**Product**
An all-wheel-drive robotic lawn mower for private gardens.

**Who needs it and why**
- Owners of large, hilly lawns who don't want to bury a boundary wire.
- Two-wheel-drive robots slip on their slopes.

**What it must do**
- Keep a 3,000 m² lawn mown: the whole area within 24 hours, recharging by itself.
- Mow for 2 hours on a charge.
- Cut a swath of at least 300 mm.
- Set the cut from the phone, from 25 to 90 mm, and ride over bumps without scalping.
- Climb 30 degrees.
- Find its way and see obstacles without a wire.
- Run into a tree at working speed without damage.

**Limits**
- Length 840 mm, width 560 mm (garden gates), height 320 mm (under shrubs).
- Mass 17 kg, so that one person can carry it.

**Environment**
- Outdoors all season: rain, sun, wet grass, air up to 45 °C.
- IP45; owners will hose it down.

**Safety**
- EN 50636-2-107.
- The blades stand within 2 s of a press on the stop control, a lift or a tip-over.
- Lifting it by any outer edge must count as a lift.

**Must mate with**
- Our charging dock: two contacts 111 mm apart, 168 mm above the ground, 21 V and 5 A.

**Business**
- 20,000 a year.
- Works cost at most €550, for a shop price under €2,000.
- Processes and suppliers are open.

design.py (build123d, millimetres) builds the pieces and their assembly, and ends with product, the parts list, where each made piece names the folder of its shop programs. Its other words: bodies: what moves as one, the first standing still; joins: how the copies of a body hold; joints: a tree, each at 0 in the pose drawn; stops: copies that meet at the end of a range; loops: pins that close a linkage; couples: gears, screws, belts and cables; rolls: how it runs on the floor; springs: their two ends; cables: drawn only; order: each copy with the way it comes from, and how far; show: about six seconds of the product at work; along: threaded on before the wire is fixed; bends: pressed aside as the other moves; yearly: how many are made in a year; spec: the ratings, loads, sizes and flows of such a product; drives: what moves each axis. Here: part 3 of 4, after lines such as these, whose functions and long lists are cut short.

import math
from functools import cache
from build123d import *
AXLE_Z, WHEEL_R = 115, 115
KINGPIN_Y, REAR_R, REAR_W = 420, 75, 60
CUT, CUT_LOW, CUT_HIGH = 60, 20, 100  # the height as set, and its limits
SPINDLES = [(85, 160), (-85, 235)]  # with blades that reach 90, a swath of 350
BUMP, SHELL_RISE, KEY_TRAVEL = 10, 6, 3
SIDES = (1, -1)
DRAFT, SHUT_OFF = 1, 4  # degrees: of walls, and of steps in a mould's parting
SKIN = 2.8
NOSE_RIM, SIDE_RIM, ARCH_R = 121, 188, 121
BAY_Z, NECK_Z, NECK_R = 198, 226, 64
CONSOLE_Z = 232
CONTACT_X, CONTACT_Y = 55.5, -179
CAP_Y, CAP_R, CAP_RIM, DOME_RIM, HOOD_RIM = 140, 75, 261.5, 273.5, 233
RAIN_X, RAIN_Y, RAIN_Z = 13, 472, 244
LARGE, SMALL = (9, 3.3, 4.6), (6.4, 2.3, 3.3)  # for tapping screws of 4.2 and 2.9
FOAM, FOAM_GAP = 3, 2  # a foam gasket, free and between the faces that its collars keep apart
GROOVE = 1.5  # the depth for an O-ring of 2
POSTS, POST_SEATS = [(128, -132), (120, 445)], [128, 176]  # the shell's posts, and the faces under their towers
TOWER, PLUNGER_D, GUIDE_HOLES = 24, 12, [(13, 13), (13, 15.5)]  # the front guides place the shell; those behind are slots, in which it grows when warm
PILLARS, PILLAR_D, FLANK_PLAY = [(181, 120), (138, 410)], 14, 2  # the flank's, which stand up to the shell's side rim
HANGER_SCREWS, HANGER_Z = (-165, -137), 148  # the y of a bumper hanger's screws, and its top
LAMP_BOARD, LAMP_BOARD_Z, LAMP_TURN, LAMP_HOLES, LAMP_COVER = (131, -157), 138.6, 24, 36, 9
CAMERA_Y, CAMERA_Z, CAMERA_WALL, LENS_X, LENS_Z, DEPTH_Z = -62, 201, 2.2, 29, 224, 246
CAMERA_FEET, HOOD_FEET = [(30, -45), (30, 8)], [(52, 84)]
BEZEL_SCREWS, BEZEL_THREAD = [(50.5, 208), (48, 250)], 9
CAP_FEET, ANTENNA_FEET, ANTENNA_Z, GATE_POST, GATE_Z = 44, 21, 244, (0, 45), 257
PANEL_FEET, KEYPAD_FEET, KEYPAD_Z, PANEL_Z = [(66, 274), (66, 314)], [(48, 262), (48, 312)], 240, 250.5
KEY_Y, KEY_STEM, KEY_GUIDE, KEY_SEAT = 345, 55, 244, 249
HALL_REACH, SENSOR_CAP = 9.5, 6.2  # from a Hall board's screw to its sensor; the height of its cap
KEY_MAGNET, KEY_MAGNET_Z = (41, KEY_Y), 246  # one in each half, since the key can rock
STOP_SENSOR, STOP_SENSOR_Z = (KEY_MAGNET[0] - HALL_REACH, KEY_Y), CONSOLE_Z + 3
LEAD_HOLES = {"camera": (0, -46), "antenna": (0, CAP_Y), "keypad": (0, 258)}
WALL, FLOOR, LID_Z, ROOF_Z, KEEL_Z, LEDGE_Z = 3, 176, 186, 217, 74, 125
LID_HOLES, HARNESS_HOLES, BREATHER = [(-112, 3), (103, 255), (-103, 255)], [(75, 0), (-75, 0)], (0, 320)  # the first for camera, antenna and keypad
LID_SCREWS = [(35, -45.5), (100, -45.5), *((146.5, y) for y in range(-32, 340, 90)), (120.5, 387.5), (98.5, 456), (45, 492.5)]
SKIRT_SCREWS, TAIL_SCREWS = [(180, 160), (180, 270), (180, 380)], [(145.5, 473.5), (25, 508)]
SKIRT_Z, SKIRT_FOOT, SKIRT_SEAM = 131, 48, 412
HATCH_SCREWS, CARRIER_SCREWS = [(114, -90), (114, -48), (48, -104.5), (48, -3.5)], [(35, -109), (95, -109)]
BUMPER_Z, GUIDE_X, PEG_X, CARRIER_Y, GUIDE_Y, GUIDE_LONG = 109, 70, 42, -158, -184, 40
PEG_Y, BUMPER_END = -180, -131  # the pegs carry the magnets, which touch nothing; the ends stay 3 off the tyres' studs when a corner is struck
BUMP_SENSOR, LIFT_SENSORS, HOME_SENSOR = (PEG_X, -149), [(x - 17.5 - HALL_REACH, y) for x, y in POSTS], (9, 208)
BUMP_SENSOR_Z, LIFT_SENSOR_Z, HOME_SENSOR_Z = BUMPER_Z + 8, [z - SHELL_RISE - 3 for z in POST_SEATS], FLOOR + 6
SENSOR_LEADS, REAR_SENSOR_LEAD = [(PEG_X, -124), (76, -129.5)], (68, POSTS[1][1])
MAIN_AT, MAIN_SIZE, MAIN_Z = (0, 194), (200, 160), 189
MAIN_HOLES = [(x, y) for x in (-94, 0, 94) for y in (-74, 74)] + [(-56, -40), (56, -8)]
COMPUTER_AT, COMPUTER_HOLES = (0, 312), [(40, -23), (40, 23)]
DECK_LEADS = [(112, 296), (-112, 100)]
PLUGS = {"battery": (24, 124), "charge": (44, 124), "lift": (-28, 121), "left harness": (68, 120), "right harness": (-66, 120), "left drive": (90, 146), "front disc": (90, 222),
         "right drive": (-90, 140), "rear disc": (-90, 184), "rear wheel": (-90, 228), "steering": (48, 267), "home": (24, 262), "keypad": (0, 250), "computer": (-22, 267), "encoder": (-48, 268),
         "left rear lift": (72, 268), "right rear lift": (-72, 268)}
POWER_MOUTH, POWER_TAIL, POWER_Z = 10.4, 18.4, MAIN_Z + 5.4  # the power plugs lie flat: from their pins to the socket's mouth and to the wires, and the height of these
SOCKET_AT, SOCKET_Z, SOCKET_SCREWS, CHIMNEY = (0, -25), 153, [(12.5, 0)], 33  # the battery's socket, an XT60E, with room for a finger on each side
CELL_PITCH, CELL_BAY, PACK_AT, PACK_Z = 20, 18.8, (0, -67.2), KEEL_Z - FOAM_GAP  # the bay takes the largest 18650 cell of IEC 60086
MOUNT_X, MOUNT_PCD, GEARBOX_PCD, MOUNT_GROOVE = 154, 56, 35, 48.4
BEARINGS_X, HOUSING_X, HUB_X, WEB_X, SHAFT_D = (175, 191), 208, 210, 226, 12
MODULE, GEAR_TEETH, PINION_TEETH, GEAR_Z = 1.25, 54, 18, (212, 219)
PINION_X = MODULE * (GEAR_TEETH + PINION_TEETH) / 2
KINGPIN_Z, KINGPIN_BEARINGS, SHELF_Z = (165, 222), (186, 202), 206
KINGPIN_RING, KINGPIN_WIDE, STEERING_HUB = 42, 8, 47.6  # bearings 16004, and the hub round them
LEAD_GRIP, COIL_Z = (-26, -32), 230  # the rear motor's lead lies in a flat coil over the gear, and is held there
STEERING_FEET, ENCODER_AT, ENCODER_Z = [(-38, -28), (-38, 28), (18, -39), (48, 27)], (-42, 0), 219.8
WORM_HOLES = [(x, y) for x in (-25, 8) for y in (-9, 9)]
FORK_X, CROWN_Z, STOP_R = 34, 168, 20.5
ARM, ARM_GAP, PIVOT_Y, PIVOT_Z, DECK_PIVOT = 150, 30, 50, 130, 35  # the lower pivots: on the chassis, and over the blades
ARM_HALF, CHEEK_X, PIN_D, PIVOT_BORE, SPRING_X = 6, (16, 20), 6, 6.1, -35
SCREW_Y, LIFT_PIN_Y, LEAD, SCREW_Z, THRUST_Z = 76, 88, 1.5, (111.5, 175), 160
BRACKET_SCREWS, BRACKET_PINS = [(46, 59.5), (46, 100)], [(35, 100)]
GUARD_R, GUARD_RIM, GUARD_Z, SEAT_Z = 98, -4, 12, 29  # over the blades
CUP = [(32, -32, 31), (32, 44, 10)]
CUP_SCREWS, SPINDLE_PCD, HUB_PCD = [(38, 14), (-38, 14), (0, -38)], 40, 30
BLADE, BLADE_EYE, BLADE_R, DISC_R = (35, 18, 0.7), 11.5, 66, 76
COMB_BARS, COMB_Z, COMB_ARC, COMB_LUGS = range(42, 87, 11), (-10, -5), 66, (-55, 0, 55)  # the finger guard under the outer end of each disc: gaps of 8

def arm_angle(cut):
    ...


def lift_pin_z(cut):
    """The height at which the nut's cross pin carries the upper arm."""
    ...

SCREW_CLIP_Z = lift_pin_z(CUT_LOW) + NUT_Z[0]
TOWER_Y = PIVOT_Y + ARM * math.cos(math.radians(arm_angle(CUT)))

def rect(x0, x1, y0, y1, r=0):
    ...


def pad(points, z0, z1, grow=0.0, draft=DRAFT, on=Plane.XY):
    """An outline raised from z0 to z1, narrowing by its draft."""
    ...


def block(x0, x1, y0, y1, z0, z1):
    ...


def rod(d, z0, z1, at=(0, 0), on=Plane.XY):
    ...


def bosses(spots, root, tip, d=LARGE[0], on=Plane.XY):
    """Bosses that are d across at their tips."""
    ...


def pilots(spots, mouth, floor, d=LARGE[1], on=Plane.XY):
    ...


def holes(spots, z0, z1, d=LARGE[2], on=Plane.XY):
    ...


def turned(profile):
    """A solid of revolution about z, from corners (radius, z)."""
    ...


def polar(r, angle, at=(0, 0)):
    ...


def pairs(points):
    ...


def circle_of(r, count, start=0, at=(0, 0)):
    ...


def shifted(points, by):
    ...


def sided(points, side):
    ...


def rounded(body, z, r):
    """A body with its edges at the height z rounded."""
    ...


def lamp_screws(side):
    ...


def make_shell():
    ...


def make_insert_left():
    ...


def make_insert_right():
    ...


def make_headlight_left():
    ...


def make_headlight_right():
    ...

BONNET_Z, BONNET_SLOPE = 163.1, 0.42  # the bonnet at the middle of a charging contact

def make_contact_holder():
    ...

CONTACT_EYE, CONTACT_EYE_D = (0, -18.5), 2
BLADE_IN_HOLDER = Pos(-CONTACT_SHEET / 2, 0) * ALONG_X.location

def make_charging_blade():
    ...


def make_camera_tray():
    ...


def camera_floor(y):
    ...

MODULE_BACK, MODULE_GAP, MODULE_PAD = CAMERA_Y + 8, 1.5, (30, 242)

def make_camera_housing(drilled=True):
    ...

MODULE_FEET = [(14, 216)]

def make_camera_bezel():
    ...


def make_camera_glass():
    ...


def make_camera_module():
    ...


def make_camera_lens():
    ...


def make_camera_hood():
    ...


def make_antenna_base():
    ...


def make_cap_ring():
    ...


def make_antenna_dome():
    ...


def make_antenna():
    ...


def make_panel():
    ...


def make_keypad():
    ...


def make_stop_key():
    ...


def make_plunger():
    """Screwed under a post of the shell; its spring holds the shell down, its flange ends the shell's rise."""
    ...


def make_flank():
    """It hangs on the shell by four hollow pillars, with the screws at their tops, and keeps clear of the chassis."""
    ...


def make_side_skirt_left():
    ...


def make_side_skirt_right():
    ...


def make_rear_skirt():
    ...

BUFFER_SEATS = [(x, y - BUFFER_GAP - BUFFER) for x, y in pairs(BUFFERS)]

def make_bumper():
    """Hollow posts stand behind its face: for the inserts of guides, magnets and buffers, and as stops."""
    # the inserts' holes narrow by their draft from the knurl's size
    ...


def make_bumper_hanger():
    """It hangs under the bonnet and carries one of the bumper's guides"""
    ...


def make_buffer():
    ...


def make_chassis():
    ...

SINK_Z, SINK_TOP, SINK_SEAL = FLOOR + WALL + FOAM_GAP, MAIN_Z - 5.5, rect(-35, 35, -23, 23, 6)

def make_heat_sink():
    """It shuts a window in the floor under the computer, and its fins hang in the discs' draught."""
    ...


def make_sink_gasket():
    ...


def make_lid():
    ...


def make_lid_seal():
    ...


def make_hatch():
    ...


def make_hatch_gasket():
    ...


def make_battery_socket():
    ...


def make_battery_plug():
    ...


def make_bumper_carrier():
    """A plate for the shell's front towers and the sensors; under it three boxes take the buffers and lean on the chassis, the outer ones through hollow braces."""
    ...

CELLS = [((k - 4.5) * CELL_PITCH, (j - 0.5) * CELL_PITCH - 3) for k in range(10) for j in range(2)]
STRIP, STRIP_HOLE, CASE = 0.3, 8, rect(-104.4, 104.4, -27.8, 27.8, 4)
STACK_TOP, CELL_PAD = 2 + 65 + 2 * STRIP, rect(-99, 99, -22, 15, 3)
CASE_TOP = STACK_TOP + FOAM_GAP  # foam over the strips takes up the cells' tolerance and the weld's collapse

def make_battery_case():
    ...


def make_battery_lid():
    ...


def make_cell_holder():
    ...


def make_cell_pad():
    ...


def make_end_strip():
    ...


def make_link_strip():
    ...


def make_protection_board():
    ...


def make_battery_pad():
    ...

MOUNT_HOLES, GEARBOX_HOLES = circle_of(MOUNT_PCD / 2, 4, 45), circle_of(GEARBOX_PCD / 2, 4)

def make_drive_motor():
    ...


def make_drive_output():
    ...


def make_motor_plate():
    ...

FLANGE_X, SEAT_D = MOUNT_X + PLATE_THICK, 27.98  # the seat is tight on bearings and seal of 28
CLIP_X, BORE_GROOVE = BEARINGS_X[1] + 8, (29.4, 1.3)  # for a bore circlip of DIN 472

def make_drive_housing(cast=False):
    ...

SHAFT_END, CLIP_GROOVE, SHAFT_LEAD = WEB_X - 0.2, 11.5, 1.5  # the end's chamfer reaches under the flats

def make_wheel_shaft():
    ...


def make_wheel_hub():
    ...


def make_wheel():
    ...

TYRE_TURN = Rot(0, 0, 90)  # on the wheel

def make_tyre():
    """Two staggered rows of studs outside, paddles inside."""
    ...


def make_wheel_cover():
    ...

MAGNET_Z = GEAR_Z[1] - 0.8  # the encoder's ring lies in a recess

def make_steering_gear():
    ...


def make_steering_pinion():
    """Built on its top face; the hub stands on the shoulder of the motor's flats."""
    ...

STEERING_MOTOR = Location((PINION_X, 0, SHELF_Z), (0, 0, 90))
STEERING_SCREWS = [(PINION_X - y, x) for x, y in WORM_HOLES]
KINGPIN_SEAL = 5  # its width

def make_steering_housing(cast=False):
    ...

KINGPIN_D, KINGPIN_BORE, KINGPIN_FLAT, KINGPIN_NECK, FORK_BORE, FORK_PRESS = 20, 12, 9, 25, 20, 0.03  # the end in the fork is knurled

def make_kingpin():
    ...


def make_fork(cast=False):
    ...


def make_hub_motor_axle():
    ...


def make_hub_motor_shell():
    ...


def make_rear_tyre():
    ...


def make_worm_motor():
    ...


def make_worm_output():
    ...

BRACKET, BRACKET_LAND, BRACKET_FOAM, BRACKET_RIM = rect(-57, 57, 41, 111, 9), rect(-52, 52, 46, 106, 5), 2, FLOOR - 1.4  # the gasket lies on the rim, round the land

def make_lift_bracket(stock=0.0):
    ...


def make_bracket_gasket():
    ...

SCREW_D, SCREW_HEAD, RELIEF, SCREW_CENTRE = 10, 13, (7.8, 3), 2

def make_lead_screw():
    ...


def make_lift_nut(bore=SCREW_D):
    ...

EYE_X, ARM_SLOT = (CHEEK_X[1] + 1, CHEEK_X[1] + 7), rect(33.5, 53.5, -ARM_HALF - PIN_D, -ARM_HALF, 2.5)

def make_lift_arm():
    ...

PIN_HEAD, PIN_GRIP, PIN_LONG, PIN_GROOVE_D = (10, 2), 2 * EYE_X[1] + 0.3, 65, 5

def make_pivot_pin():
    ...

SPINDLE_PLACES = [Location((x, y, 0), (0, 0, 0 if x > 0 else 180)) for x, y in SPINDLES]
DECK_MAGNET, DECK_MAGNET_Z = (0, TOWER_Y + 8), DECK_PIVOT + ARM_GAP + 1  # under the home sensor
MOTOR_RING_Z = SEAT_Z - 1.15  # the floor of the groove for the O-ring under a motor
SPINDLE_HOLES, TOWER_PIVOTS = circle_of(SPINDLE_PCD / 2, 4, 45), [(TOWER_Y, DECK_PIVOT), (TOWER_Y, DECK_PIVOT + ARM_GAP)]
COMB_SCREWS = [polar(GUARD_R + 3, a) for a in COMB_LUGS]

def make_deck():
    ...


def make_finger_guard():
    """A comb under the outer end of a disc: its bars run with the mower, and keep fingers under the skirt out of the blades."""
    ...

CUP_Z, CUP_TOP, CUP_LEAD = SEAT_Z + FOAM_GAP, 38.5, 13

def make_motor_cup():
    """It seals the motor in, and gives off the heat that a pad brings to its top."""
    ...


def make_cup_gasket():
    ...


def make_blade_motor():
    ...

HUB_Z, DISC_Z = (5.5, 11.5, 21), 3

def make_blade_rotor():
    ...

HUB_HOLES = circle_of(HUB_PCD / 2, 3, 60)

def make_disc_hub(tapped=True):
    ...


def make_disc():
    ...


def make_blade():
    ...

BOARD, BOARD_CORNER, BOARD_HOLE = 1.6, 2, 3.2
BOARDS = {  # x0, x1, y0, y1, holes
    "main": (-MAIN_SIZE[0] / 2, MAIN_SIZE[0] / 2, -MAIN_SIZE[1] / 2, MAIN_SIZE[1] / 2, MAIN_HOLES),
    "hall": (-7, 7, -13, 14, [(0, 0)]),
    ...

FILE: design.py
def make_board(kind):
    *edges, spots = BOARDS[kind]
    with BuildPart() as board:
        add(pad(rect(*edges, BOARD_CORNER), 0, BOARD, 0, 0))
        with Locations(spots):
            Hole(BOARD_HOLE / 2)
    return board.part


POWER_PEGS, PEG_REACH = {"battery": (-3.85, 3.85), "charge": (0,), **dict.fromkeys(("left drive", "front disc", "right drive", "rear disc", "rear wheel"), (-2.35, 2.35))}, 5.8  # of the Micro-Fit 3.0 sockets

def make_main_board():
    with BuildPart() as board:
        add(make_board("main"))
        for name, pegs in POWER_PEGS.items():
            x, y = PLUGS[name][0] - MAIN_AT[0], PLUGS[name][1] - MAIN_AT[1]
            with Locations([(x + d, y - PEG_REACH) if name in ("battery", "charge") else (x + math.copysign(PEG_REACH, x), y + d) for d in pegs]):
                Hole(1.5)
    return board.part


def make_hall_board():
    return make_board("hall")


def make_encoder_board():
    return make_board("encoder")


def make_lamp_board():
    return make_board("lamp")


def make_keypad_board():
    return make_board("keypad")


def potting_cap(kind, high, wall):
    """A cup over a board's parts, with the board in its rim and a sleeve for each screw; it is filled with potting compound."""
    *edges, spots = BOARDS[kind]
    plan = rect(*edges, BOARD_CORNER)
    return pad(plan, 0, high, 1.5).cut(pad(plan, 0, BOARD, 0.15), rounded(pad(plan, 0, high - wall, -0.4), high - wall, wall / 2).cut(*bosses(spots, high, BOARD, 5.6)), *pilots(spots, high, 0, SMALL[2] + 0.1))


def sensor_notch():
    return pad(rect(-2, 2, 12, 17), 0, SENSOR_CAP - 1.3, draft=SHUT_OFF)


def make_sensor_cap():
    with BuildPart() as cap:
        add(potting_cap("hall", SENSOR_CAP, 1.2))
        add(sensor_notch(), mode=Mode.SUBTRACT)
    return cap.part


LAMP_LEAD = (0, 5.6)


def make_lamp_cover():
    with BuildPart() as cover:
        add(potting_cap("lamp", LAMP_COVER, 1.4))
        add(rod(3.2, BOARD, LAMP_COVER, LAMP_LEAD), mode=Mode.SUBTRACT)
    return cover.part


SPREADER, SPREADER_GAP = (40, 30), 1


def make_computer():
    """Its heat spreader looks down."""
    with BuildPart() as module:
        add([pad(rect(-45, 45, -28, 28, 3), 0, BOARD, 0, 0), block(-30, 30, -16, 22, BOARD, 5), block(-24, 24, -19, 19, SINK_TOP + SPREADER_GAP - MAIN_Z, 0)])
        with Locations(pairs(COMPUTER_HOLES)):
            Hole(BOARD_HOLE / 2)
    return module.part


def make_gap_pad(long, wide, thick):
    with BuildPart() as gap_pad:
        Box(long, wide, thick, align=(Align.CENTER, Align.CENTER, Align.MIN))
    return gap_pad.part


# ---------------------------------------------------------------- standard parts
def make_screw(d, length, head, high, socket=0.0, point=0.0):
    """A screw with a round head: a hexagon socket of that size, or a cross recess."""
    r, tip = d / 2, point or d * 0.12
    with BuildPart() as screw:
        add(turned([(0, high), (head * 0.3, high), (head / 2, high * 0.45), (head / 2, 0), (r, 0), (r, tip - length), (d * 0.1 if point else r - tip, -length), (0, -length)]))
        with BuildSketch(Plane.XY.offset(high)):
            if socket:
                RegularPolygon(socket / 2, 6, major_radius=False)
            else:
                Rectangle(d, d / 5)
                Rectangle(d / 5, d)
        extrude(amount=-high * 0.55, mode=Mode.SUBTRACT)
    return screw.part


def make_tapping_screw(d, length):
    return make_screw(d, length, round(d * 1.9, 1), d * 0.83, point=d * 0.8)


def make_shoulder_screw(d, length, thread, long, head, high):
    with BuildPart() as screw:
        add([rod(thread, -long, 0), rod(d, 0, length), rod(head, length, length + high)])
        with BuildSketch(Plane.XY.offset(length + high)):
            RegularPolygon(1.5, 6, major_radius=False)
        extrude(amount=-high * 0.6, mode=Mode.SUBTRACT)
    return screw.part


def make_ring(bore, outside, high):
    """Washers, sleeves, inserts, magnets, bearing rings and coil springs."""
    with BuildPart() as ring:
        add(rod(outside, 0, high))
        if bore:
            Hole(bore / 2)
    return ring.part


def make_nut(d, flats, high):
    with BuildPart() as nut:
        with BuildSketch():
            RegularPolygon(flats / 2, 6, major_radius=False)
            Circle(d / 2, mode=Mode.SUBTRACT)
        extrude(amount=high)
    return nut.part


def make_clip(groove, outside, thick, gap):
    with BuildPart() as clip:
        add(rod(outside, 0, thick))
        add([rod(groove, 0, thick), block(-gap / 2, gap / 2, -outside, 0, 0, thick)], mode=Mode.SUBTRACT)
    return clip.part


def make_circlip(groove, thick, back, lug, gap):
    r = groove / 2
    with BuildPart() as clip:
        with BuildSketch():
            with Locations((0, 0.2 * back)):
                Circle(r + 0.8 * back)
            with Locations((0, -0.6 * r)):
                Rectangle(gap + 2 * lug, r + lug, align=(Align.CENTER, Align.MAX))
            Circle(r + lug, mode=Mode.INTERSECT)
            Circle(r, mode=Mode.SUBTRACT)
            Rectangle(gap, r + 2 * lug, align=(Align.CENTER, Align.MAX), mode=Mode.SUBTRACT)
            with Locations(pairs([((gap + lug) / 2, -math.sqrt((r + lug / 2) ** 2 - (gap + lug) ** 2 / 4))])):
                Circle(lug / 4, mode=Mode.SUBTRACT)
        extrude(amount=thick)
    return clip.part


def make_bore_circlip(groove, thick, back, lug, gap):
    r = groove / 2
    with BuildPart() as clip:
        with BuildSketch():
            Circle(r)
            with Locations((0, -0.2 * back)):
                Circle(r - 0.8 * back, mode=Mode.SUBTRACT)
            with Locations((0, lug - r)):
                Rectangle(gap + 1.7 * lug, lug, align=(Align.CENTER, Align.MAX))
            Circle(r, mode=Mode.INTERSECT)
            Rectangle(gap, 2 * r, align=(Align.CENTER, Align.MAX), mode=Mode.SUBTRACT)
            with Locations(pairs([(gap / 2 + 2, 0.7 * lug - r)])):
                Circle(1, mode=Mode.SUBTRACT)
        extrude(amount=thick)
    return clip.part


def make_solder_tag():
    with BuildPart() as tag:
        add([rod(7, 0, 0.3), pad(rect(0, 14, -1.75, 1.75, 1.7), 0, 0.3, 0, 0)])
        add([rod(4.3, 0, 1), rod(1.6, 0, 1, (12.25, 0))], mode=Mode.SUBTRACT)
    return tag.part


def make_o_ring(bore, cord):
    with BuildPart() as ring:
        Torus((bore + cord) / 2, cord / 2)
    return ring.part


def make_lip_seal(d, outside, wide=7):
    r, h = d / 2, outside / 2
    with BuildPart() as seal:
        add(turned([(h - 0.3, 0), (h, 0.7), (h, wide - 0.7), (h - 0.3, wide), (h - 1.3, wide), (h - 1.3, 2), (r + 2, 2), (r + 2.4, wide - 0.6), (r + 1.5, wide - 0.4), (r, wide - 2), (r + 1.3, 1.6), (r, 0.6), (r, 0.2), (r + 1.5, 0)]))
    return seal.part


def make_grommet(d=0, ways=((0, 0),)):
    """For a hole of 12, which squeezes it round leads of the diameter d; the slit through which a finished lead is laid in is then shut."""
    with BuildPart() as grommet:
        add(turned([(0, 2), (8, 2, 0.8), (8, 0, 0.8), (6.5, 0), (6.5, -3), (7.3, -3), (7.3, -3.6), (5.5, -6), (0, -6)]))
        if d:
            add(holes(ways, -6, 2, d), mode=Mode.SUBTRACT)
    return grommet.part


def make_bush():
    with BuildPart() as bush:
        add(turned([(3.01, 1), (6, 1), (6, 0), (4, 0), (4, -4.5), (3.7, -5), (3.01, -5)]))
    return bush.part


def make_cell():
    with BuildPart() as cell:
        add(turned([(0, 0), (8.8, 0), (9.2, 0.5), (9.2, 63.3), (8.8, 63.8), (3.3, 63.8), (3.3, 65), (0, 65)]))
    return cell.part


# ---------------------------------------------------------------- coil springs: wire, outside, active coils, free and fitted length
ARM_ANGLE, LIFT_Z = arm_angle(CUT), lift_pin_z(CUT)
SPRING_ENDS = Vector(SPRING_X, PIVOT_Y, PIVOT_Z + ARM_GAP), Vector(SPRING_X, TOWER_Y, CUT + DECK_PIVOT)
SPRING_WAY = (SPRING_ENDS[1] - SPRING_ENDS[0]).normalized()
SPRINGS = {
    "bumper": (0.9, 9, 8, 32, CARRIER_Y - GUIDE_Y),
    "plunger": (1, 16, 5, 40, TOWER - WALL + SHELL_RISE),
    "key": (0.7, 12.5, 4, 20, KEY_SEAT - CONSOLE_Z),
    "deck": (1.2, 9, 84, 116, round((SPRING_ENDS[1] - SPRING_ENDS[0]).length - PIN_D, 1)),
}


def make_spring(kind):
    wire, outside, _, _, fitted = SPRINGS[kind]
    return make_ring(outside - 2 * wire, outside, fitted)


# ---------------------------------------------------------------- places
def down(spots, z):
    """Places at the height z for things that stand upright: screws there point down."""
    return [Location((x, y, z)) for x, y in spots]


def up(spots, z):
    return [Location((x, y, z), (180, 0, 0)) for x, y in spots]


def each(frames, places):
    return [frame * place for frame in frames for place in places]


HERE = Location()
AXLES = [Location((0, 0, AXLE_Z), (0, 90 * s, 0)) for s in SIDES]
KINGPIN, REAR_AXLE = Location((0, KINGPIN_Y, 0)), Location((0, KINGPIN_Y, REAR_R), (0, 90, 0))
CAP, PACK, DECK = Location((0, CAP_Y, 0)), Location((*PACK_AT, PACK_Z)), Location((0, 0, CUT))
LIFT_MOTOR = Location((0, SCREW_Y, FLOOR + WALL), (180, 0, 0))
ARMS = [Location((0, PIVOT_Y, z), (ARM_ANGLE, 0, 0)) for z in (PIVOT_Z, PIVOT_Z + ARM_GAP)]
PIVOTS = [(y, z + k * ARM_GAP) for y, z in ((PIVOT_Y, PIVOT_Z), (TOWER_Y, CUT + DECK_PIVOT)) for k in (0, 1)]
DISCS = [DECK * place for place in SPINDLE_PLACES]
BLADES = each(DISCS, [Location((*polar(BLADE_R, a), 0), (0, 0, a)) for a in (0, 120, 240)])
LAMP_BOARDS = [Location((s * LAMP_BOARD[0], LAMP_BOARD[1], LAMP_BOARD_Z - BOARD), (0, 0, s * LAMP_TURN)) for s in SIDES]
CONTACTS = down(pairs([(CONTACT_X, CONTACT_Y)]), BONNET_Z)
POST_PLACES = [Location((*at, z)) for spot, z in zip(POSTS, POST_SEATS) for at in pairs([spot])]
CAPPED_BOARDS = [*(Location((*at, BUMP_SENSOR_Z), (0, 180, 0)) for at in pairs([BUMP_SENSOR])),
                 *(Location((*at, z), (0, 180, -90 * s)) for spot, z in zip(LIFT_SENSORS, LIFT_SENSOR_Z) for at, s in zip(pairs([spot]), SIDES)),
                 *(Location((*at, STOP_SENSOR_Z), (0, 0, 90 * s)) for at, s in zip(pairs([STOP_SENSOR]), SIDES))]
HOME_BOARD, COMPUTER = Location((*HOME_SENSOR, HOME_SENSOR_Z), (0, 0, -90)), Location((*COMPUTER_AT, 0))
TO_NOSE, TO_TAIL, TO_LEFT, TO_RIGHT = (90, 0, 0), (-90, 0, 0), (0, 90, 0), (0, -90, 0)  # where a piece's z points
BATTERY_SOCKET, PEGS = Location((*SOCKET_AT, SOCKET_Z)), [Location((s * PEG_X, PEG_Y, BUMPER_Z), TO_TAIL) for s in SIDES]
BUFFER_PLACES = [Location((*at, BUMPER_Z), TO_TAIL) for at in BUFFER_SEATS]
HARNESS_WAYS = [(2, 2), (2, -2), (-2, 2), (-2, -2)]  # in a grommet: lamp, bumper sensor, lift sensor, charging blade
SLEEVE_AT = (FORK_X - 3, 0, CROWN_Z - 6.3)
PINS = [*(Location((PIN_GRIP / 2, *at), TO_LEFT) for at in PIVOTS), Location((-PIN_GRIP / 2, LIFT_PIN_Y, LIFT_Z), TO_RIGHT)]

if __name__ == "__main__":
    large, long, small = make_tapping_screw(4.2, 13), make_tapping_screw(4.2, 16), make_tapping_screw(2.9, 9.5)
    long_small = make_tapping_screw(2.9, 13)
    m3, m4, short_m4 = make_screw(3, 8, 5.6, 2.4), make_screw(4, 12, 7.6, 2.2, 2.5), make_screw(4, 8, 7.6, 2.2, 2.5)
    grommet, thin_grommet, insert = make_grommet(5), make_grommet(4), make_ring(4, 5, -8)
    worm, worm_output, cell, hall = make_worm_motor(), make_worm_output(), make_cell(), make_hall_board()

    def copies(piece, places):
        return [place * piece for place in places]

    assembly = Compound(children=[
        HERE * make_chassis(),  # Chassis-1
        HERE * make_lid(),  # Lid-1
        HERE * make_lid_seal(),  # Lid seal-1
        *copies(large, down(pairs(LID_SCREWS), LID_Z + WALL)),  # Lid screw
        *copies(thin_grommet, [*down(LID_HOLES[:1], LID_Z + WALL), *down(LID_HOLES[1:], ROOF_Z)]),  # Lid grommet
        *copies(make_grommet(3, HARNESS_WAYS), down(HARNESS_HOLES, LID_Z + WALL)),  # Harness grommet
        Location((*BREATHER, ROOF_Z)) * make_grommet(),  # Breather-1
        *copies(grommet, down(DECK_LEADS, FLOOR + WALL)),  # Floor grommet
        *copies(make_grommet(3), down(pairs([REAR_SENSOR_LEAD]), FLOOR + WALL)),  # Sensor grommet
        HERE * make_flank(),  # Flank-1
        *copies(long, up(pairs(PILLARS), SIDE_RIM - 2.5)),  # Flank screw
        HERE * make_side_skirt_left(),  # Left skirt-1
        HERE * make_side_skirt_right(),  # Right skirt-1
        HERE * make_rear_skirt(),  # Rear skirt-1
        *copies(large, up(pairs(SKIRT_SCREWS + TAIL_SCREWS), SKIRT_Z - 2.5)),  # Skirt screw
        Location((*MAIN_AT, MAIN_Z)) * make_main_board(),  # Main board-1
        Location((*COMPUTER_AT, MAIN_Z)) * make_computer(),  # Computer-1
        COMPUTER * make_heat_sink(),  # Heat sink-1
        COMPUTER * Location((0, 0, SINK_Z - FOAM)) * make_sink_gasket(),  # Sink gasket-1
        COMPUTER * Location((0, 0, SINK_TOP)) * make_gap_pad(*SPREADER, 1.25),  # Computer pad-1
        *copies(make_tapping_screw(2.9, 19), each([COMPUTER], down(pairs(COMPUTER_HOLES), MAIN_Z + BOARD))),  # Computer screw
        *copies(small, [*down(shifted(MAIN_HOLES, MAIN_AT), MAIN_Z + BOARD), *down([HOME_SENSOR], HOME_SENSOR_Z + BOARD)]),  # Board screw
        *copies(hall, [*CAPPED_BOARDS, HOME_BOARD]),  # Hall board
        *copies(make_sensor_cap(), CAPPED_BOARDS),  # Sensor cap
        *copies(long_small, each(CAPPED_BOARDS, down([(0, 0)], SENSOR_CAP))),  # Sensor screw
        PACK * make_battery_case(),  # Battery case-1
        PACK * Location((0, 0, CASE_TOP)) * make_battery_lid(),  # Battery lid-1
        *copies(cell, [PACK * (Location((*at, 67 + STRIP), (180, 0, 0)) if k // 4 % 2 else Location((*at, 2 + STRIP))) for k, at in enumerate(CELLS)]),  # Cell
        *copies(make_cell_holder(), [PACK * Location((0, 0, z)) for z in (12, 54)]),  # Cell holder
        *copies(make_end_strip(), [PACK * Location((x * CELL_PITCH, -3, z)) for x, z in ((-4, 2), (4, 67 + STRIP))]),  # End strip
        *copies(make_link_strip(), [PACK * Location((x * CELL_PITCH, -3, z)) for x, z in ((-3, 67 + STRIP), (-1, 2), (1, 67 + STRIP), (3, 2))]),  # Link strip
        PACK * make_protection_board(),  # Protection board-1
        PACK * Location((0, 0, STACK_TOP)) * make_cell_pad(),  # Cell pad-1
        PACK * Location((0, 0, CASE_TOP + 2)) * make_battery_pad(),  # Battery pad-1
        BATTERY_SOCKET * make_battery_socket(),  # Battery socket-1
        *copies(small, each([BATTERY_SOCKET], down(pairs(SOCKET_SCREWS), 2))),  # Socket screw
        BATTERY_SOCKET * make_battery_plug(),  # Battery plug-1
        HERE * make_hatch(),  # Hatch-1
        Location((0, 0, PACK_Z)) * make_hatch_gasket(),  # Hatch gasket-1
        *copies(long, up(pairs(HATCH_SCREWS), PACK_Z - 2.6)),  # Hatch screw
        HERE * make_bumper_carrier(),  # Bumper carrier-1
        *copies(large, down(pairs(CARRIER_SCREWS), LEDGE_Z + 2 * WALL)),  # Carrier screw
        HERE * make_bumper(),  # Bumper-1
        *copies(make_bumper_hanger(), down(pairs([(GUIDE_X, 0)]), 0)),  # Bumper hanger
        *copies(large, up(pairs([(GUIDE_X, y) for y in HANGER_SCREWS]), HANGER_Z - WALL)),  # Hanger screw
        *copies(insert, BUFFER_PLACES),  # Buffer insert
        *copies(make_buffer(), BUFFER_PLACES),  # Buffer
        *copies(make_ring(5, 6, -8), [Location((s * GUIDE_X, GUIDE_Y, BUMPER_Z), TO_TAIL) for s in SIDES]),  # Bumper insert
        *copies(make_shoulder_screw(6, GUIDE_LONG, 5, 9.5, 10, 4.5), [Location((s * GUIDE_X, GUIDE_Y, BUMPER_Z), TO_TAIL) for s in SIDES]),  # Bumper guide
        *copies(make_spring("bumper"), [Location((s * GUIDE_X, GUIDE_Y, BUMPER_Z), TO_TAIL) for s in SIDES]),  # Bumper spring
        *copies(insert, PEGS),  # Peg insert
        *copies(make_ring(4.2, 12, 3), PEGS),  # Bumper magnet
        *copies(make_screw(4, 10, 7.6, 2.2, 2.5), each(PEGS, down([(0, 0)], 3))),  # Peg screw
        *copies(insert, each(AXLES, down(MOUNT_HOLES, MOUNT_X))),  # Mount insert
        *copies(make_o_ring(44, 2), each(AXLES, [Location((0, 0, x)) for x in (MOUNT_X - GROOVE / 2, FLANGE_X + GROOVE / 2)])),  # Drive O-ring
        *copies(make_drive_motor(), each(AXLES, down([(0, 0)], MOUNT_X))),  # Drive motor
        *copies(make_drive_output(), each(AXLES, down([(0, 0)], MOUNT_X))),  # Drive output
        *copies(make_motor_plate(), each(AXLES, down([(0, 0)], MOUNT_X))),  # Motor plate
        *copies(m3, each(AXLES, down(GEARBOX_HOLES, FLANGE_X))),  # Gearbox screw
        *copies(make_drive_housing(), AXLES),  # Drive housing
        *copies(make_screw(4, 16, 7.6, 2.2, 2.5), each(AXLES, down(MOUNT_HOLES, FLANGE_X + 4))),  # Mount screw
        *copies(make_wheel_shaft(), AXLES),  # Wheel shaft
        *copies(make_ring(17.1, 28, 8), each(AXLES, [Location((0, 0, x)) for x in BEARINGS_X])),  # Wheel bearing outer
        *copies(make_ring(12, 17.1, 8), each(AXLES, [Location((0, 0, x)) for x in BEARINGS_X])),  # Wheel bearing inner
        *copies(make_ring(12.2, 16, 8), each(AXLES, down([(0, 0)], BEARINGS_X[0] + 8))),  # Bearing sleeve
        *copies(make_circlip(CLIP_GROOVE, 1, 1.8, 3.3, 3.3), each(AXLES, down([(0, 0)], CLIP_X))),  # Wheel circlip
        *copies(make_bore_circlip(BORE_GROOVE[0], 1.2, 2.9, 4.8, 5.4), each(AXLES, down([(0, 0)], CLIP_X))),  # Bore circlip
        *copies(make_lip_seal(SHAFT_D, 28), each(AXLES, up([(0, 0)], HOUSING_X))),  # Wheel seal
        *copies(make_wheel_hub(), AXLES),  # Wheel hub
        *copies(make_wheel(), AXLES),  # Wheel
        *copies(make_tyre(), [axle * TYRE_TURN for axle in AXLES]),  # Tyre
        *copies(make_ring(6.4, 18, 1.6), each(AXLES, down([(0, 0)], WEB_X + WALL))),  # Wheel washer
        *copies(make_screw(6, 16, 10.5, 3.3, 4), each(AXLES, down([(0, 0)], WEB_X + WALL + 1.6))),  # Wheel screw
        *copies(make_wheel_cover(), AXLES),  # Wheel cover
        KINGPIN * make_steering_housing(),  # Steering housing-1
        KINGPIN * Location((0, 0, FLOOR + WALL + GROOVE / 2)) * make_o_ring(43, 2),  # Steering O-ring-1
        *copies(large, each([KINGPIN], down(STEERING_FEET, SHELF_Z + WALL))),  # Steering screw
        KINGPIN * STEERING_MOTOR * worm,  # Steering motor-1
        KINGPIN * STEERING_MOTOR * worm_output,  # Steering output-1
        *copies(m3, each([KINGPIN], down(STEERING_SCREWS, SHELF_Z + WALL))),  # Steering motor screw
        KINGPIN * Location((PINION_X, 0, GEAR_Z[1]), (180, 0, 0)) * make_steering_pinion(),  # Steering pinion-1
        KINGPIN * make_steering_gear(),  # Steering gear-1
        KINGPIN * make_kingpin(),  # Kingpin-1
        *copies(make_ring(28, KINGPIN_RING, KINGPIN_WIDE), [KINGPIN * Location((0, 0, z)) for z in KINGPIN_BEARINGS]),  # Kingpin bearing outer
        *copies(make_ring(KINGPIN_D, 28, KINGPIN_WIDE), [KINGPIN * Location((0, 0, z)) for z in KINGPIN_BEARINGS]),  # Kingpin bearing inner
        KINGPIN * Location((0, 0, KINGPIN_BEARINGS[0] + KINGPIN_WIDE)) * make_ring(20.2, 25, 8),  # Kingpin sleeve-1
        KINGPIN * Location((0, 0, KINGPIN_BEARINGS[0] - KINGPIN_SEAL - 0.3)) * make_lip_seal(KINGPIN_NECK, KINGPIN_RING, KINGPIN_SEAL),  # Kingpin seal-1
        KINGPIN * Location((0, 0, GEAR_Z[1])) * make_circlip(19, 1.2, 2.6, 4, 3.6),  # Kingpin circlip-1
        KINGPIN * Location((0, 0, MAGNET_Z)) * make_ring(32, 40, 4),  # Encoder magnet-1
        KINGPIN * Location((*ENCODER_AT, ENCODER_Z)) * make_encoder_board(),  # Encoder board-1
        KINGPIN * Location((*ENCODER_AT, ENCODER_Z + BOARD)) * m3,  # Encoder screw-1
        KINGPIN * make_fork(),  # Fork-1
        KINGPIN * Location((0, 0, KINGPIN_Z[0] + 1.5)) * make_ring(4, 13.2, 10),  # Kingpin bung-1
        KINGPIN * Location(SLEEVE_AT, TO_LEFT) * make_ring(4, 11.6, 16),  # Fork sleeve-1
        REAR_AXLE * Rot(0, 0, 90) * make_hub_motor_axle(),  # Hub motor axle-1
        REAR_AXLE * make_hub_motor_shell(),  # Hub motor shell-1
        REAR_AXLE * make_rear_tyre(),  # Rear tyre-1
        *copies(make_nut(10, 16, 8.4), [Location((s * (FORK_X + 4.15), KINGPIN_Y, REAR_R), (0, 90 * s, 0)) for s in SIDES]),  # Axle nut
        LIFT_MOTOR * worm,  # Lift motor-1
        LIFT_MOTOR * worm_output,  # Lift output-1
        *copies(m3, up(shifted(WORM_HOLES, (0, SCREW_Y)), FLOOR)),  # Lift motor screw
        HERE * make_lift_bracket(),  # Lift bracket-1
        Location((0, 0, BRACKET_RIM)) * make_bracket_gasket(),  # Bracket gasket-1
        *copies(large, down(pairs(BRACKET_SCREWS), FLOOR + WALL)),  # Bracket screw
        Location((0, SCREW_Y, THRUST_Z)) * make_ring(12.9, 19, 5),  # Lift bearing outer-1
        Location((0, SCREW_Y, THRUST_Z)) * make_ring(10, 12.9, 5),  # Lift bearing inner-1
        Location((0, SCREW_Y, 0)) * make_lead_screw(),  # Lead screw-1
        Location((0, SCREW_Y, THRUST_Z + 5.3)) * make_lip_seal(SCREW_HEAD, 32),  # Lift seal-1
        Location((0, SCREW_Y, SCREW_CLIP_Z - 0.9)) * make_clip(7, 14, 0.9, 5.8),  # Screw clip-1
        Location((0, SCREW_Y, LIFT_Z)) * make_lift_nut(),  # Lift nut-1
        *copies(make_lift_arm(), ARMS),  # Lift arm
        *copies(make_bush(), each(ARMS, [Location((s * EYE_X[0], y, 0), (0, -90 * s, 0)) for y in (0, ARM) for s in SIDES])),  # Arm bush
        *copies(make_pivot_pin(), PINS),  # Pivot pin
        *copies(make_clip(5, 11, 0.7, 4.1), each(PINS, up([(0, 0)], -PIN_GRIP))),  # Pivot clip
        Plane(SPRING_ENDS[0] + SPRING_WAY * (PIN_D / 2), z_dir=SPRING_WAY).location * make_spring("deck"),  # Deck spring-1
        DECK * make_deck(),  # Deck-1
        DECK * Location((*DECK_MAGNET, DECK_MAGNET_Z)) * make_ring(3.2, 9, 2.5),  # Deck magnet-1
        DECK * Location((*DECK_MAGNET, DECK_MAGNET_Z + 2.5)) * small,  # Magnet screw-1
        *copies(make_o_ring(48, 1.5), each(DISCS, down([(0, 0)], (MOTOR_RING_Z + SEAT_Z) / 2))),  # Motor O-ring
        *copies(make_blade_motor(), each(DISCS, down([(0, 0)], SEAT_Z))),  # Blade motor
        *copies(make_blade_rotor(), each(DISCS, down([(0, 0)], SEAT_Z))),  # Blade rotor
        *copies(short_m4, each(DISCS, up(SPINDLE_HOLES, SEAT_Z - WALL))),  # Blade motor screw
        *copies(make_cup_gasket(), each(DISCS, down([(0, 0)], SEAT_Z))),  # Cup gasket
        *copies(make_motor_cup(), each(DISCS, down([(0, 0)], CUP_Z))),  # Motor cup
        *copies(make_ring(0, 48, 2.5), each(DISCS, down([(0, 0)], SEAT_Z + 36))),  # Motor pad
        *copies(grommet, each(DISCS, [Location((0, CUP[1][1], CUP_Z + CUP_LEAD), (DRAFT - 90, 0, 0))])),  # Cup grommet
        *copies(long, each(DISCS, down(CUP_SCREWS, CUP_Z + 3))),  # Cup screw
        *copies(make_disc_hub(), DISCS),  # Disc hub
        *copies(make_ring(4.3, 12, 1), each(DISCS, up([(0, 0)], HUB_Z[0]))),  # Hub washer
        *copies(short_m4, each(DISCS, up([(0, 0)], HUB_Z[0] - 1))),  # Hub screw
        *copies(make_disc(), DISCS),  # Disc
        *copies(short_m4, each(DISCS, up(HUB_HOLES, DISC_Z))),  # Disc screw
        *copies(insert, each(BLADES, up([(0, 0)], BLADE[2] + 0.4))),  # Blade insert
        *copies(make_blade(), BLADES),  # Blade
        *copies(make_shoulder_screw(5.5, BLADE[2] + 0.4, 4, 7, 10, 2), each(BLADES, up([(0, 0)], BLADE[2] + 0.4))),  # Blade screw
        *copies(make_finger_guard(), DISCS),  # Finger guard
        *copies(long_small, each(DISCS, up(COMB_SCREWS, COMB_Z[0] + 3))),  # Guard screw
        HERE * make_shell(),  # Shell-1
        HERE * make_insert_left(),  # Left insert-1
        HERE * make_insert_right(),  # Right insert-1
        HERE * make_headlight_left(),  # Left headlight-1
        HERE * make_headlight_right(),  # Right headlight-1
        *copies(make_lamp_board(), LAMP_BOARDS),  # Lamp board
        *copies(make_lamp_cover(), LAMP_BOARDS),  # Lamp cover
        *copies(make_tapping_screw(2.9, 16), up(lamp_screws(1) + lamp_screws(-1), LAMP_BOARD_Z - BOARD)),  # Lamp screw
        *copies(make_contact_holder(), CONTACTS),  # Contact holder
        *copies(make_charging_blade(), each(CONTACTS, [BLADE_IN_HOLDER])),  # Charging blade
        HERE * make_camera_tray(),  # Camera tray-1
        HERE * make_camera_housing(),  # Camera housing-1
        Location((*LEAD_HOLES["camera"], camera_floor(LEAD_HOLES["camera"][1]) + CAMERA_WALL), (DRAFT, 0, 0)) * thin_grommet,  # Camera grommet-1
        *copies(m4, up(pairs(CAMERA_FEET), BAY_Z - SKIN)),  # Camera screw
        HERE * make_camera_bezel(),  # Camera bezel-1
        HERE * make_camera_glass(),  # Camera glass-1
        HERE * make_camera_module(),  # Camera module-1

        *copies(make_gap_pad(10, 15, 2), [Location((x, MODULE_BACK, z), TO_TAIL) for x, z in pairs([MODULE_PAD])]),  # Camera pad
        *copies(make_camera_lens(), [Location((s * LENS_X, CAMERA_Y - 6.6, LENS_Z), TO_NOSE) for s in SIDES]),  # Camera lens
        *copies(small, [Location((x, MODULE_BACK, z), TO_TAIL) for x, z in pairs(MODULE_FEET)]),  # Module screw
        *copies(make_screw(3, 10, 5.7, 1.65, 2), [Location((x, CAMERA_Y - 3, z), TO_NOSE) for x, z in pairs(BEZEL_SCREWS)]),  # Bezel screw
        HERE * make_camera_hood(),  # Camera hood-1
        *copies(long, up(pairs(HOOD_FEET), NECK_Z - SKIN)),  # Hood screw
        CAP * make_antenna_base(),  # Antenna base-1
        CAP * Location((0, 0, ANTENNA_Z)) * make_antenna(),  # Antenna-1
        *copies(small, each([CAP], down(pairs([(ANTENNA_FEET, ANTENNA_FEET), (ANTENNA_FEET, -ANTENNA_FEET)]), ANTENNA_Z + BOARD))),  # Antenna screw
        CAP * make_cap_ring(),  # Cap ring-1
        CAP * Location((0, 0, 275)) * make_o_ring(108.4, 3),  # Cap O-ring-1
        CAP * make_antenna_dome(),  # Antenna dome-1
        *copies(make_tapping_screw(4.2, 32), each([CAP], up(circle_of(CAP_FEET, 3, 30), NECK_Z - SKIN))),  # Cap screw
        HERE * make_panel(),  # Panel-1
        HERE * make_keypad(),  # Keypad-1
        Location((0, 0, KEYPAD_Z - BOARD)) * make_keypad_board(),  # Keypad board-1
        *copies(small, up(pairs(KEYPAD_FEET), KEYPAD_Z - BOARD)),  # Keypad screw
        *copies(large, up(pairs(PANEL_FEET), CONSOLE_Z - SKIN)),  # Panel screw
        HERE * make_stop_key(),  # Stop key-1
        *copies(make_ring(0, 6, 3), down(pairs([KEY_MAGNET]), KEY_MAGNET_Z)),  # Key magnet
        *copies(make_spring("key"), down(pairs([(KEY_STEM, KEY_Y)]), CONSOLE_Z)),  # Key spring
        *copies(make_ring(3.2, 9, 0.8), up(pairs([(KEY_STEM, KEY_Y)]), CONSOLE_Z - SKIN)),  # Key washer
        *copies(small, up(pairs([(KEY_STEM, KEY_Y)]), CONSOLE_Z - SKIN - 0.8)),  # Key screw
        *copies(m4, down(pairs([(RAIN_X, RAIN_Y)]), RAIN_Z)),  # Rain electrode
        *copies(make_solder_tag(), [Location((s * RAIN_X, RAIN_Y, RAIN_Z - 5.8), (0, 0, 90 - 90 * s)) for s in SIDES]),  # Electrode tag
        *copies(make_nut(4, 7, 3.2), up(pairs([(RAIN_X, RAIN_Y)]), RAIN_Z - 5.8)),  # Electrode nut
        *copies(make_plunger(), POST_PLACES),  # Plunger
        *copies(make_spring("plunger"), each(POST_PLACES, down([(0, 0)], -SHELL_RISE))),  # Plunger spring
        *copies(long, each(POST_PLACES, up([(0, 0)], TOWER - 2.5))),  # Plunger screw
        *copies(make_ring(10, 20, 5), each(POST_PLACES, up([(0, 0)], -SHELL_RISE - 2.5))),  # Plunger magnet
    ])


# ---------------------------------------------------------------- product
def n(name, first=1, last=None):
    """The copies of a piece from first to last."""
    return [f"{name}-{k}" for k in range(first, (last or first) + 1)]


def share(k, **counts):
    """The copies that fall to the k-th of several like units."""
    return [copy for name, count in counts.items() for copy in n(name.replace("_", " "), k * count + 1, (k + 1) * count)]


def made(folder, material, finish, **more):
    return {"folder": folder, "material": material, "finish": finish, **more}


def unit(name, material, finish, grams, **more):
    return {"bought": name, "material": material, "finish": finish, "grams": grams, **more}


def thread(d, pitch, start, end, male=False):
    return {"male": male, "d": d, "pitch": pitch, "from": list(start), "to": list(end)}


def tapped(spots, d, pitch, z0, z1):
    return [thread(d, pitch, (*at, z0), (*at, z1)) for at in spots]


def put(copies, way=None, travel=30, **more):
    return {"put": [copies] if isinstance(copies, str) else copies, **({"from": list(way), "travel": travel} if way else {}), **more}


def hinge(name, on, at, axis, moves=None, **more):
    return {"name": name, "type": "hinge", "on": on, "moves": moves or name, "at": list(at), "axis": list(axis), **more}


def slide(name, on, at, axis, span, moves=None, **more):
    return {**hinge(name, on, at, axis, moves, **more), "type": "slide", "range": span}


def lead(d, finish="black rubber", **runs):
    """A cable along corners on one body after another; it takes each in a bend of three diameters."""
    marks = [(body.replace("_", " "), Vector(p)) for body, points in runs.items() for p in points]
    ways = [(b - a).normalized() for (_, a), (_, b) in zip(marks, marks[1:])]
    through = [(*marks[0], ways[0])]
    for (body, corner), before, after in zip(marks[1:], ways, ways[1:]):
        half, r = math.radians(before.get_angle(after)) / 2, 3 * d
        middle = [(body, corner + (after - before).normalized() * (r / math.cos(half) - r), (before + after).normalized())] if half > 0.4 else []
        through += [(body, corner - before * (r * math.tan(half)), before), *middle, (body, corner + after * (r * math.tan(half)), after)]
    return {"d": d, "finish": finish, "through": [[body, [round(v, 2) for v in p], [round(v, 3) for v in way]] for body, p, way in [*through, (*marks[-1], ways[-1])]]}


def inline_plug(d, body, a, b, long=30):
    middle, half = (Vector(a) + Vector(b)) / 2, (Vector(b) - Vector(a)).normalized() * (long / 2)
    return lead(d, "black plastic", **{body: [middle - half, middle + half]})


def upright(name, over, dx=0):
    """The last corner and the end of a lead that comes down on an upright plug of the main board."""
    x, y = PLUGS[name]
    return [(x + dx, y, over), (x + dx, y, MAIN_Z + BOARD + 6)]


def lying(name, d):
    """The last corner and the end of a lead to a power plug at the main board's side."""
    x, y = PLUGS[name]
    return [(x + math.copysign(reach, x), y, POWER_Z) for reach in (POWER_TAIL + 3 * d, POWER_MOUTH)]


ABOVE, BELOW, LEFT, RIGHT, AHEAD, BEHIND = (0, 0, 1), (0, 0, -1), (1, 0, 0), (-1, 0, 0), (0, -1, 0), (0, 1, 0)
SILVER, BLACK, DARK = "#a9a4ab paint", "#18181a plastic", "#38363a plastic"
GEAR_MOTOR = "brushless planetary gear motor 42 mm, 18 V 40 W, 60:1, 60 rpm, 4.5 N m, Hall sensors, hexagon output 8"
HUB_MOTOR = "geared brushless hub motor 122 x 56, 18 V 60 W, 40:1, 92 rpm, 4.2 N m, Hall sensors, sealed, splined drum, hollow axle M10 with its nuts on the lead"
WORM_MOTOR = "worm gear motor 46 x 32, 18 V 12 W, 40 rpm, 1.2 N m, Hall encoder"
BLADE_MOTOR = "brushless motor 56 x 36, 18 V 70 W, 2800 rpm, 0.24 N m, two sealed 608 bearings, Hall sensors, thermal cut-out"
CAMERAS = "stereo camera module with time-of-flight sensor, 5 V 3 W"
GROMMET = unit("slit sealing grommet with cable grip for a 12 mm hole, cable 3 to 6 mm, 3 mm panel, IP66, EPDM", "rubber EPDM", "black rubber", 1.3)
WORM_CASE = unit(WORM_MOTOR, "zinc alloy", "zinc alloy", 165, threads=tapped(WORM_HOLES, 3, 0.5, 0, -6))
STANDARD = {  # screws and nuts that run in metal come with a locking patch, which also seals the camera screws
    "TAPPING 4.2x13": ["Lid screw", "Hanger screw", "Skirt screw", "Carrier screw", "Steering screw", "Bracket screw", "Panel screw"],
    "TAPPING 4.2x16": ["Hatch screw", "Flank screw", "Hood screw", "Plunger screw", "Cup screw"], "TAPPING 4.2x32": ["Cap screw"],
    "TAPPING 2.9x9.5": ["Board screw", "Socket screw", "Module screw", "Antenna screw", "Keypad screw", "Key screw", "Magnet screw"],
    "TAPPING 2.9x13": ["Sensor screw", "Guard screw"], "TAPPING 2.9x16": ["Lamp screw"], "TAPPING 2.9x19": ["Computer screw"],
    "ISO7045 M3x8": ["Gearbox screw", "Steering motor screw", "Lift motor screw", "Encoder screw"], "ISO7380 M3x10": ["Bezel screw"], "ISO7380 M4x8": ["Blade motor screw", "Hub screw", "Disc screw"],
    "ISO7380 M4x10": ["Peg screw"], "ISO7380 M4x12": ["Camera screw", "Rain electrode"], "ISO7380 M4x16": ["Mount screw"], "ISO7380 M6x16": ["Wheel screw"],
    "ISO4032 M4": ["Electrode nut"], "ISO4032 M10x1": ["Axle nut"], "INSERT M4x8": ["Mount insert", "Blade insert", "Peg insert", "Buffer insert"], "INSERT M5x8": ["Bumper insert"],
    "MAGNET 6x3": ["Key magnet"], "DIN6799 5": ["Pivot clip"], "DIN6799 7": ["Screw clip"], "ORING 43x2": ["Steering O-ring"], "ORING 44x2": ["Drive O-ring"], "ORING 48x1.5": ["Motor O-ring"],
}
RUSTLESS = {  # for rain and wet grass, in place of these standard parts' usual finish
    **dict.fromkeys(["Rain electrode", "Electrode nut"], {"material": "stainless steel", "finish": "stainless steel"}), "Bezel screw": {"finish": "black zinc flake"},
    **dict.fromkeys(["Blade motor screw", "Hub screw", "Disc screw", "Peg screw", "Camera screw", "Mount screw", "Wheel screw", "Pivot clip", "Screw clip"], {"finish": "zinc flake"}),
}
BALL_BEARINGS = {"Wheel": ("6001-2RS, 12 x 28 x 8", 22), "Kingpin": ("16004-2RS, 20 x 42 x 8", 50), "Lift": ("S6800-2RS, 10 x 19 x 5, stainless", 5.5)}  # and grams
LIFT_RANGE = [round(lift_pin_z(cut) - LIFT_Z, 2) for cut in (CUT_LOW, CUT_HIGH)]
WHEELS, DISC_NAMES, HARNESSES = ["left wheel", "right wheel"], ["front disc", "rear disc"], ["left harness", "right harness"]
SHELL_RUNS = {"camera": [(0, -78, 158.5), (-112, -78, 158.5)], "antenna": [(103, 128, 221.6), (103, 215, 221.6)], "keypad": [(-20, 268, 221.6), (-103, 332, 221.6)]}  # the straights in which their leads part


def drive_steps(k):
    out, inward, rings = (SIDES[k], 0, 0), (-SIDES[k], 0, 0), n("Drive O-ring", 2 * k + 1, 2 * k + 2)
    bearings = [share(j, Wheel_bearing_outer=1, Wheel_bearing_inner=1) for j in (2 * k, 2 * k + 1)]
    return [{"group": f"stub {k + 1}", "steps": [
        put(share(k, Drive_housing=1)), put(bearings[0], out, 40), put(share(k, Bearing_sleeve=1), out, 40), put(bearings[1], out, 40), put(share(k, Bore_circlip=1), out),
        put(share(k, Wheel_shaft=1), inward, 80), put(share(k, Wheel_circlip=1), out, 40), put(share(k, Wheel_seal=1), out, 40), put(rings[1], inward)]},
        {"group": f"motor {k + 1}", "steps": [put(share(k, Drive_motor=1, Drive_output=1)), put(share(k, Motor_plate=1), out), put(share(k, Gearbox_screw=4), out)]},
        put(share(k, Mount_insert=4), out), put(rings[0], out), put(f"@motor {k + 1}", out, 120), put(f"@stub {k + 1}", out, 40), put(share(k, Mount_screw=4), out)]


def wheel_steps(k):
    out, inward = (SIDES[k], 0, 0), (-SIDES[k], 0, 0)
    return [{"group": f"wheel {k + 1}", "steps": [put(share(k, Wheel=1)), put(share(k, Tyre=1), out, 60), put(share(k, Wheel_hub=1), inward, 40)]},
            put(f"@wheel {k + 1}", out, 70), put(share(k, Wheel_washer=1), out), put(share(k, Wheel_screw=1), out), put(share(k, Wheel_cover=1), out, 40)]


def cutter_steps(k):
    return [{"group": f"disc {k + 1}", "steps": [put(share(k, Disc=1)), put(share(k, Blade_insert=3), BELOW), put(share(k, Blade=3), BELOW), put(share(k, Blade_screw=3), BELOW)]},
            {"group": f"cup {k + 1}", "steps": [put(share(k, Motor_cup=1)), put(share(k, Cup_grommet=1), (0, SIDES[k], 0), 15)]},
            put(f"Motor O-ring-{k + 1}", ABOVE), put(share(k, Blade_motor=1, Blade_rotor=1), ABOVE, 40), put(share(k, Blade_motor_screw=4), BELOW), put(share(k, Cup_gasket=1), ABOVE, 50), put(share(k, Motor_pad=1), ABOVE),
            put(f"@cup {k + 1}", ABOVE, 50), put(share(k, Cup_screw=3), ABOVE, 50),
            put(share(k, Disc_hub=1), BELOW), put(share(k, Hub_washer=1), BELOW), put(share(k, Hub_screw=1), BELOW), put(f"@disc {k + 1}", BELOW), put(share(k, Disc_screw=3), BELOW),
            put(share(k, Finger_guard=1), BELOW), put(share(k, Guard_screw=3), BELOW)]


def arm_steps(k):
    bushes = share(k, Arm_bush=4)
    return {"group": f"arm {k + 1}", "steps": [put(share(k, Lift_arm=1)), *(put(bushes[j::2], path=[[-12 * s, 0, 0], [0, 0, 30]]) for j, s in enumerate(SIDES))]}


def sensor_steps(first, last, way):
    """Each Hall board is potted in its cap, and screwed on from that way."""
    back = [-v for v in way]
    return [step for k in range(first, last + 1) for step in (
        {"group": f"sensor {k}", "steps": [put(f"Sensor cap-{k}"), put(f"Hall board-{k}", back)]}, put(f"@sensor {k}", way), put(f"Sensor screw-{k}", way))]


def lamp_steps(k):
    return [{"group": f"lamp {k + 1}", "steps": [put(share(k, Lamp_cover=1)), put(share(k, Lamp_board=1), BELOW)]}, put(f"@lamp {k + 1}", BELOW), put(share(k, Lamp_screw=2), BELOW)]


def sensor_end(board):
    """Where a lead is potted in a sensor's cap."""
    return tuple((board * Pos(0, 11, BOARD + 1.7)).position)


def front_leads(k):
    """From the main board through the lid to one side's lamp, bumper sensor, lift sensor and charging blade, each with a plug outside; those on the shell have slack to lift it and unplug them."""
    s, (hx, hy), (cx, cy) = SIDES[k], HARNESS_HOLES[k], PLUGS["charge"]
    lamp, (bump, lift) = (LAMP_BOARDS[k] * Pos(*LAMP_LEAD, BOARD)).position, (sensor_end(CAPPED_BOARDS[j + k]) for j in (0, 2))
    starts = [[*upright(HARNESSES[k], 208.5, s * dx)[::-1], (hx + s * lane, 66, 208.5), (hx + s * lane, 22, 175)] for dx, lane in ((6, 5), (1, 1.5), (-5, -2))]
    starts.append([(cx + s * 1.5, cy - POWER_MOUTH + 2, POWER_Z), *([(cx + 1.5, 80, POWER_Z), (69, 49, POWER_Z), (69, 20, 172)] if s > 0 else [(cx - 1.5, 49, POWER_Z), (cx - 1.5, 16, 169), (-56, 12, 169)])])
    runs = [[(s * lane, -50, 193.3), (s * lane, -96, 164)] for lane in (97, 79, 88, 70)]
    ways = [[*start, (hx + s * x, hy + y, 171.3 + 0.9 * y), (hx + s * x, hy + y, 203.3 + 0.9 * y), *run] for start, (x, y), run in zip(starts, HARNESS_WAYS, runs)]
    return [lead(3, chassis=[*ways[0], (s * 97, -113, 162), (s * 34, -116, 160)], shell=[(s * 36, -151, 155.5), (lamp.X, lamp.Y, 155.5), lamp]),
            lead(3, chassis=[*ways[1], (*sided(SENSOR_LEADS, s)[0], 148), (*sided(SENSOR_LEADS, s)[0], bump[2]), bump]),
            lead(3, chassis=[*ways[2], (s * 76, -127.5, 150), (s * 76, *lift[1:]), lift]),
            lead(3, "red rubber" if s > 0 else "black rubber", chassis=[*ways[3], (s * 66, -107, 160), (s * 12, -108, 156)], shell=[(s * 12, CONTACT_Y, BONNET_Z + CONTACT_EYE[1]), (s * (CONTACT_X - 1), CONTACT_Y, BONNET_Z + CONTACT_EYE[1])]),
            *(inline_plug(8, "chassis", *run) for run in runs)]


def deck_lead(k):
    """It hangs in a bow that reaches the lowest cut, and parts behind the front motor's cup or ahead of the rear one's."""
    (x, y), (gx, gy), s, z = SPINDLES[k], DECK_LEADS[k], SIDES[k], CUT + CUP_Z + CUP_LEAD
    inside, run = [[(123.4, 252, POWER_Z), (gx, gy, 198)], [(-116, 158, 207), (gx, gy, 205)]][k], [(x, y + s * 94, z), (x, y + s * 50, z)]
    return [lead(5, chassis=[*lying(DISC_NAMES[k], 5)[::-1], *inside, (gx, gy, 160)], deck=[(gx - s * 4, gy + s * 28, z + 14), (x, gy + s * 4, z - 8), (x, y + s * 100, z), (x, y + s * 28, z)]), inline_plug(11, "deck", *run, 36)]


def rear_lead():
    """Up the fork, where it parts, through the kingpin, and in a flat coil that winds and unwinds by the steering's 100 degrees."""
    x, z, coil = FORK_X + 26.5, SLEEVE_AT[2], [(*polar(r, 145 + a, (0, KINGPIN_Y)), COIL_Z) for r, a in ((29, 0), *((32 + k / 3, 50 + 40 * k) for k in range(9)))]
    gx, gy = LEAD_GRIP[0], KINGPIN_Y + LEAD_GRIP[1]
    run = [(x, KINGPIN_Y, REAR_R), (x, KINGPIN_Y, z)]
    return [lead(4, fork=[(FORK_X + 10, KINGPIN_Y, REAR_R), *run, (27, KINGPIN_Y, z), (16.4, KINGPIN_Y, 154.3), (0, KINGPIN_Y, 154.3), (0, KINGPIN_Y, COIL_Z), *coil[:2]],
                 chassis=[*coil[2:], (gx - 6, gy + 22, COIL_Z), (gx, gy + 9, COIL_Z), (gx, gy - 22, 203), (-110, 335, 199), (-120.4, 300, POWER_Z), *lying("rear wheel", 4)]), inline_plug(11, "fork", *run, 36)]


def cell_lead(k):
    """From the pack's k-th strip, counted from minus, to the protection board: the two ends carry the current, the others balance."""
    x, ends = (-4, -3, -1, 1, 3, 4)[k] * CELL_PITCH, k in (0, 5)
    run = [(10, 3.4), (21.4, 3.4), (21.4, 14)]
    return lead(2.2 if ends else 1.2, "red rubber" if k else "black rubber", chassis=[(PACK * Pos(x, y, STACK_TOP + 2 - z if k % 2 else z)).position for y, z in run])


def mowing(seconds, turns, cut, roll=0, steering=0, bump=0, **more):
    move = {"roll": roll, "steering": steering, "deck lift": round(lift_pin_z(cut) - LIFT_Z, 1), "deck float": bump, **dict.fromkeys(DISC_NAMES, -360 * turns)}
    return {"move": move, "seconds": seconds, **more}


product = {
    "name": "All-wheel-drive robotic lawn mower",
    "yearly": 20000,
    "pieces": {
        "Shell": made("shell", "ASA", SILVER), "Left insert": made("insert_left", "ASA", "#2c2a2e plastic"), "Right insert": made("insert_right", "ASA", "#2c2a2e plastic"),
        "Left headlight": made("headlight_left", "PC", "#fbfbff plastic"), "Right headlight": made("headlight_right", "PC", "#fbfbff plastic"),
        "Contact holder": made("contact_holder", "ASA", BLACK), "Charging blade": made("charging_blade", "brass C260", "nickel"),
        "Camera tray": made("camera_tray", "ASA", BLACK), "Camera housing": made("camera_housing", "aluminium A380", "#222124 paint"),
        "Camera bezel": made("camera_bezel", "ASA", "#4a4644 plastic"), "Camera hood": made("camera_hood", "ASA", "#35353b plastic"),
        "Antenna base": made("antenna_base", "ASA", DARK), "Cap ring": made("cap_ring", "ASA", "#a9a4ab plastic"), "Antenna dome": made("antenna_dome", "ASA", "#b9b6bc plastic"),
        "Panel": made("panel", "ASA", "#8f8fa0 plastic"), "Keypad": made("keypad", "silicone", "#e4e2dc rubber"), "Stop key": made("stop_key", "ASA", "#e0182e plastic"),
        "Plunger": made("plunger", "PA6", "white plastic"), "Flank": made("flank", "ASA", SILVER),
        "Left skirt": made("skirt_left", "PP", "#2a292c plastic"), "Right skirt": made("skirt_right", "PP", "#2a292c plastic"), "Rear skirt": made("skirt_rear", "PP", "#2a292c plastic"),
        "Bumper": made("bumper", "PP", "#302d30 plastic"), "Bumper carrier": made("bumper_carrier", "PP-GF30", BLACK), "Bumper hanger": made("bumper_hanger", "PA6-GF30", BLACK),
        "Sensor cap": made("sensor_cap", "ASA", BLACK), "Lamp cover": made("lamp_cover", "PC", "clear"),
        "Heat sink": made("heat_sink", "aluminium A380", "aluminium"), "Sink gasket": made("sink_gasket", "foam", "black foam"),
        "Chassis": made("chassis", "PP-GF30", DARK), "Lid": made("lid", "PP-GF30", DARK), "Lid seal": made("lid_seal", "silicone", "#d9661f rubber"),
        "Hatch": made("hatch", "PP-GF30", DARK), "Hatch gasket": made("hatch_gasket", "foam", "black foam"),  # the foam gaskets are closed-cell EPDM
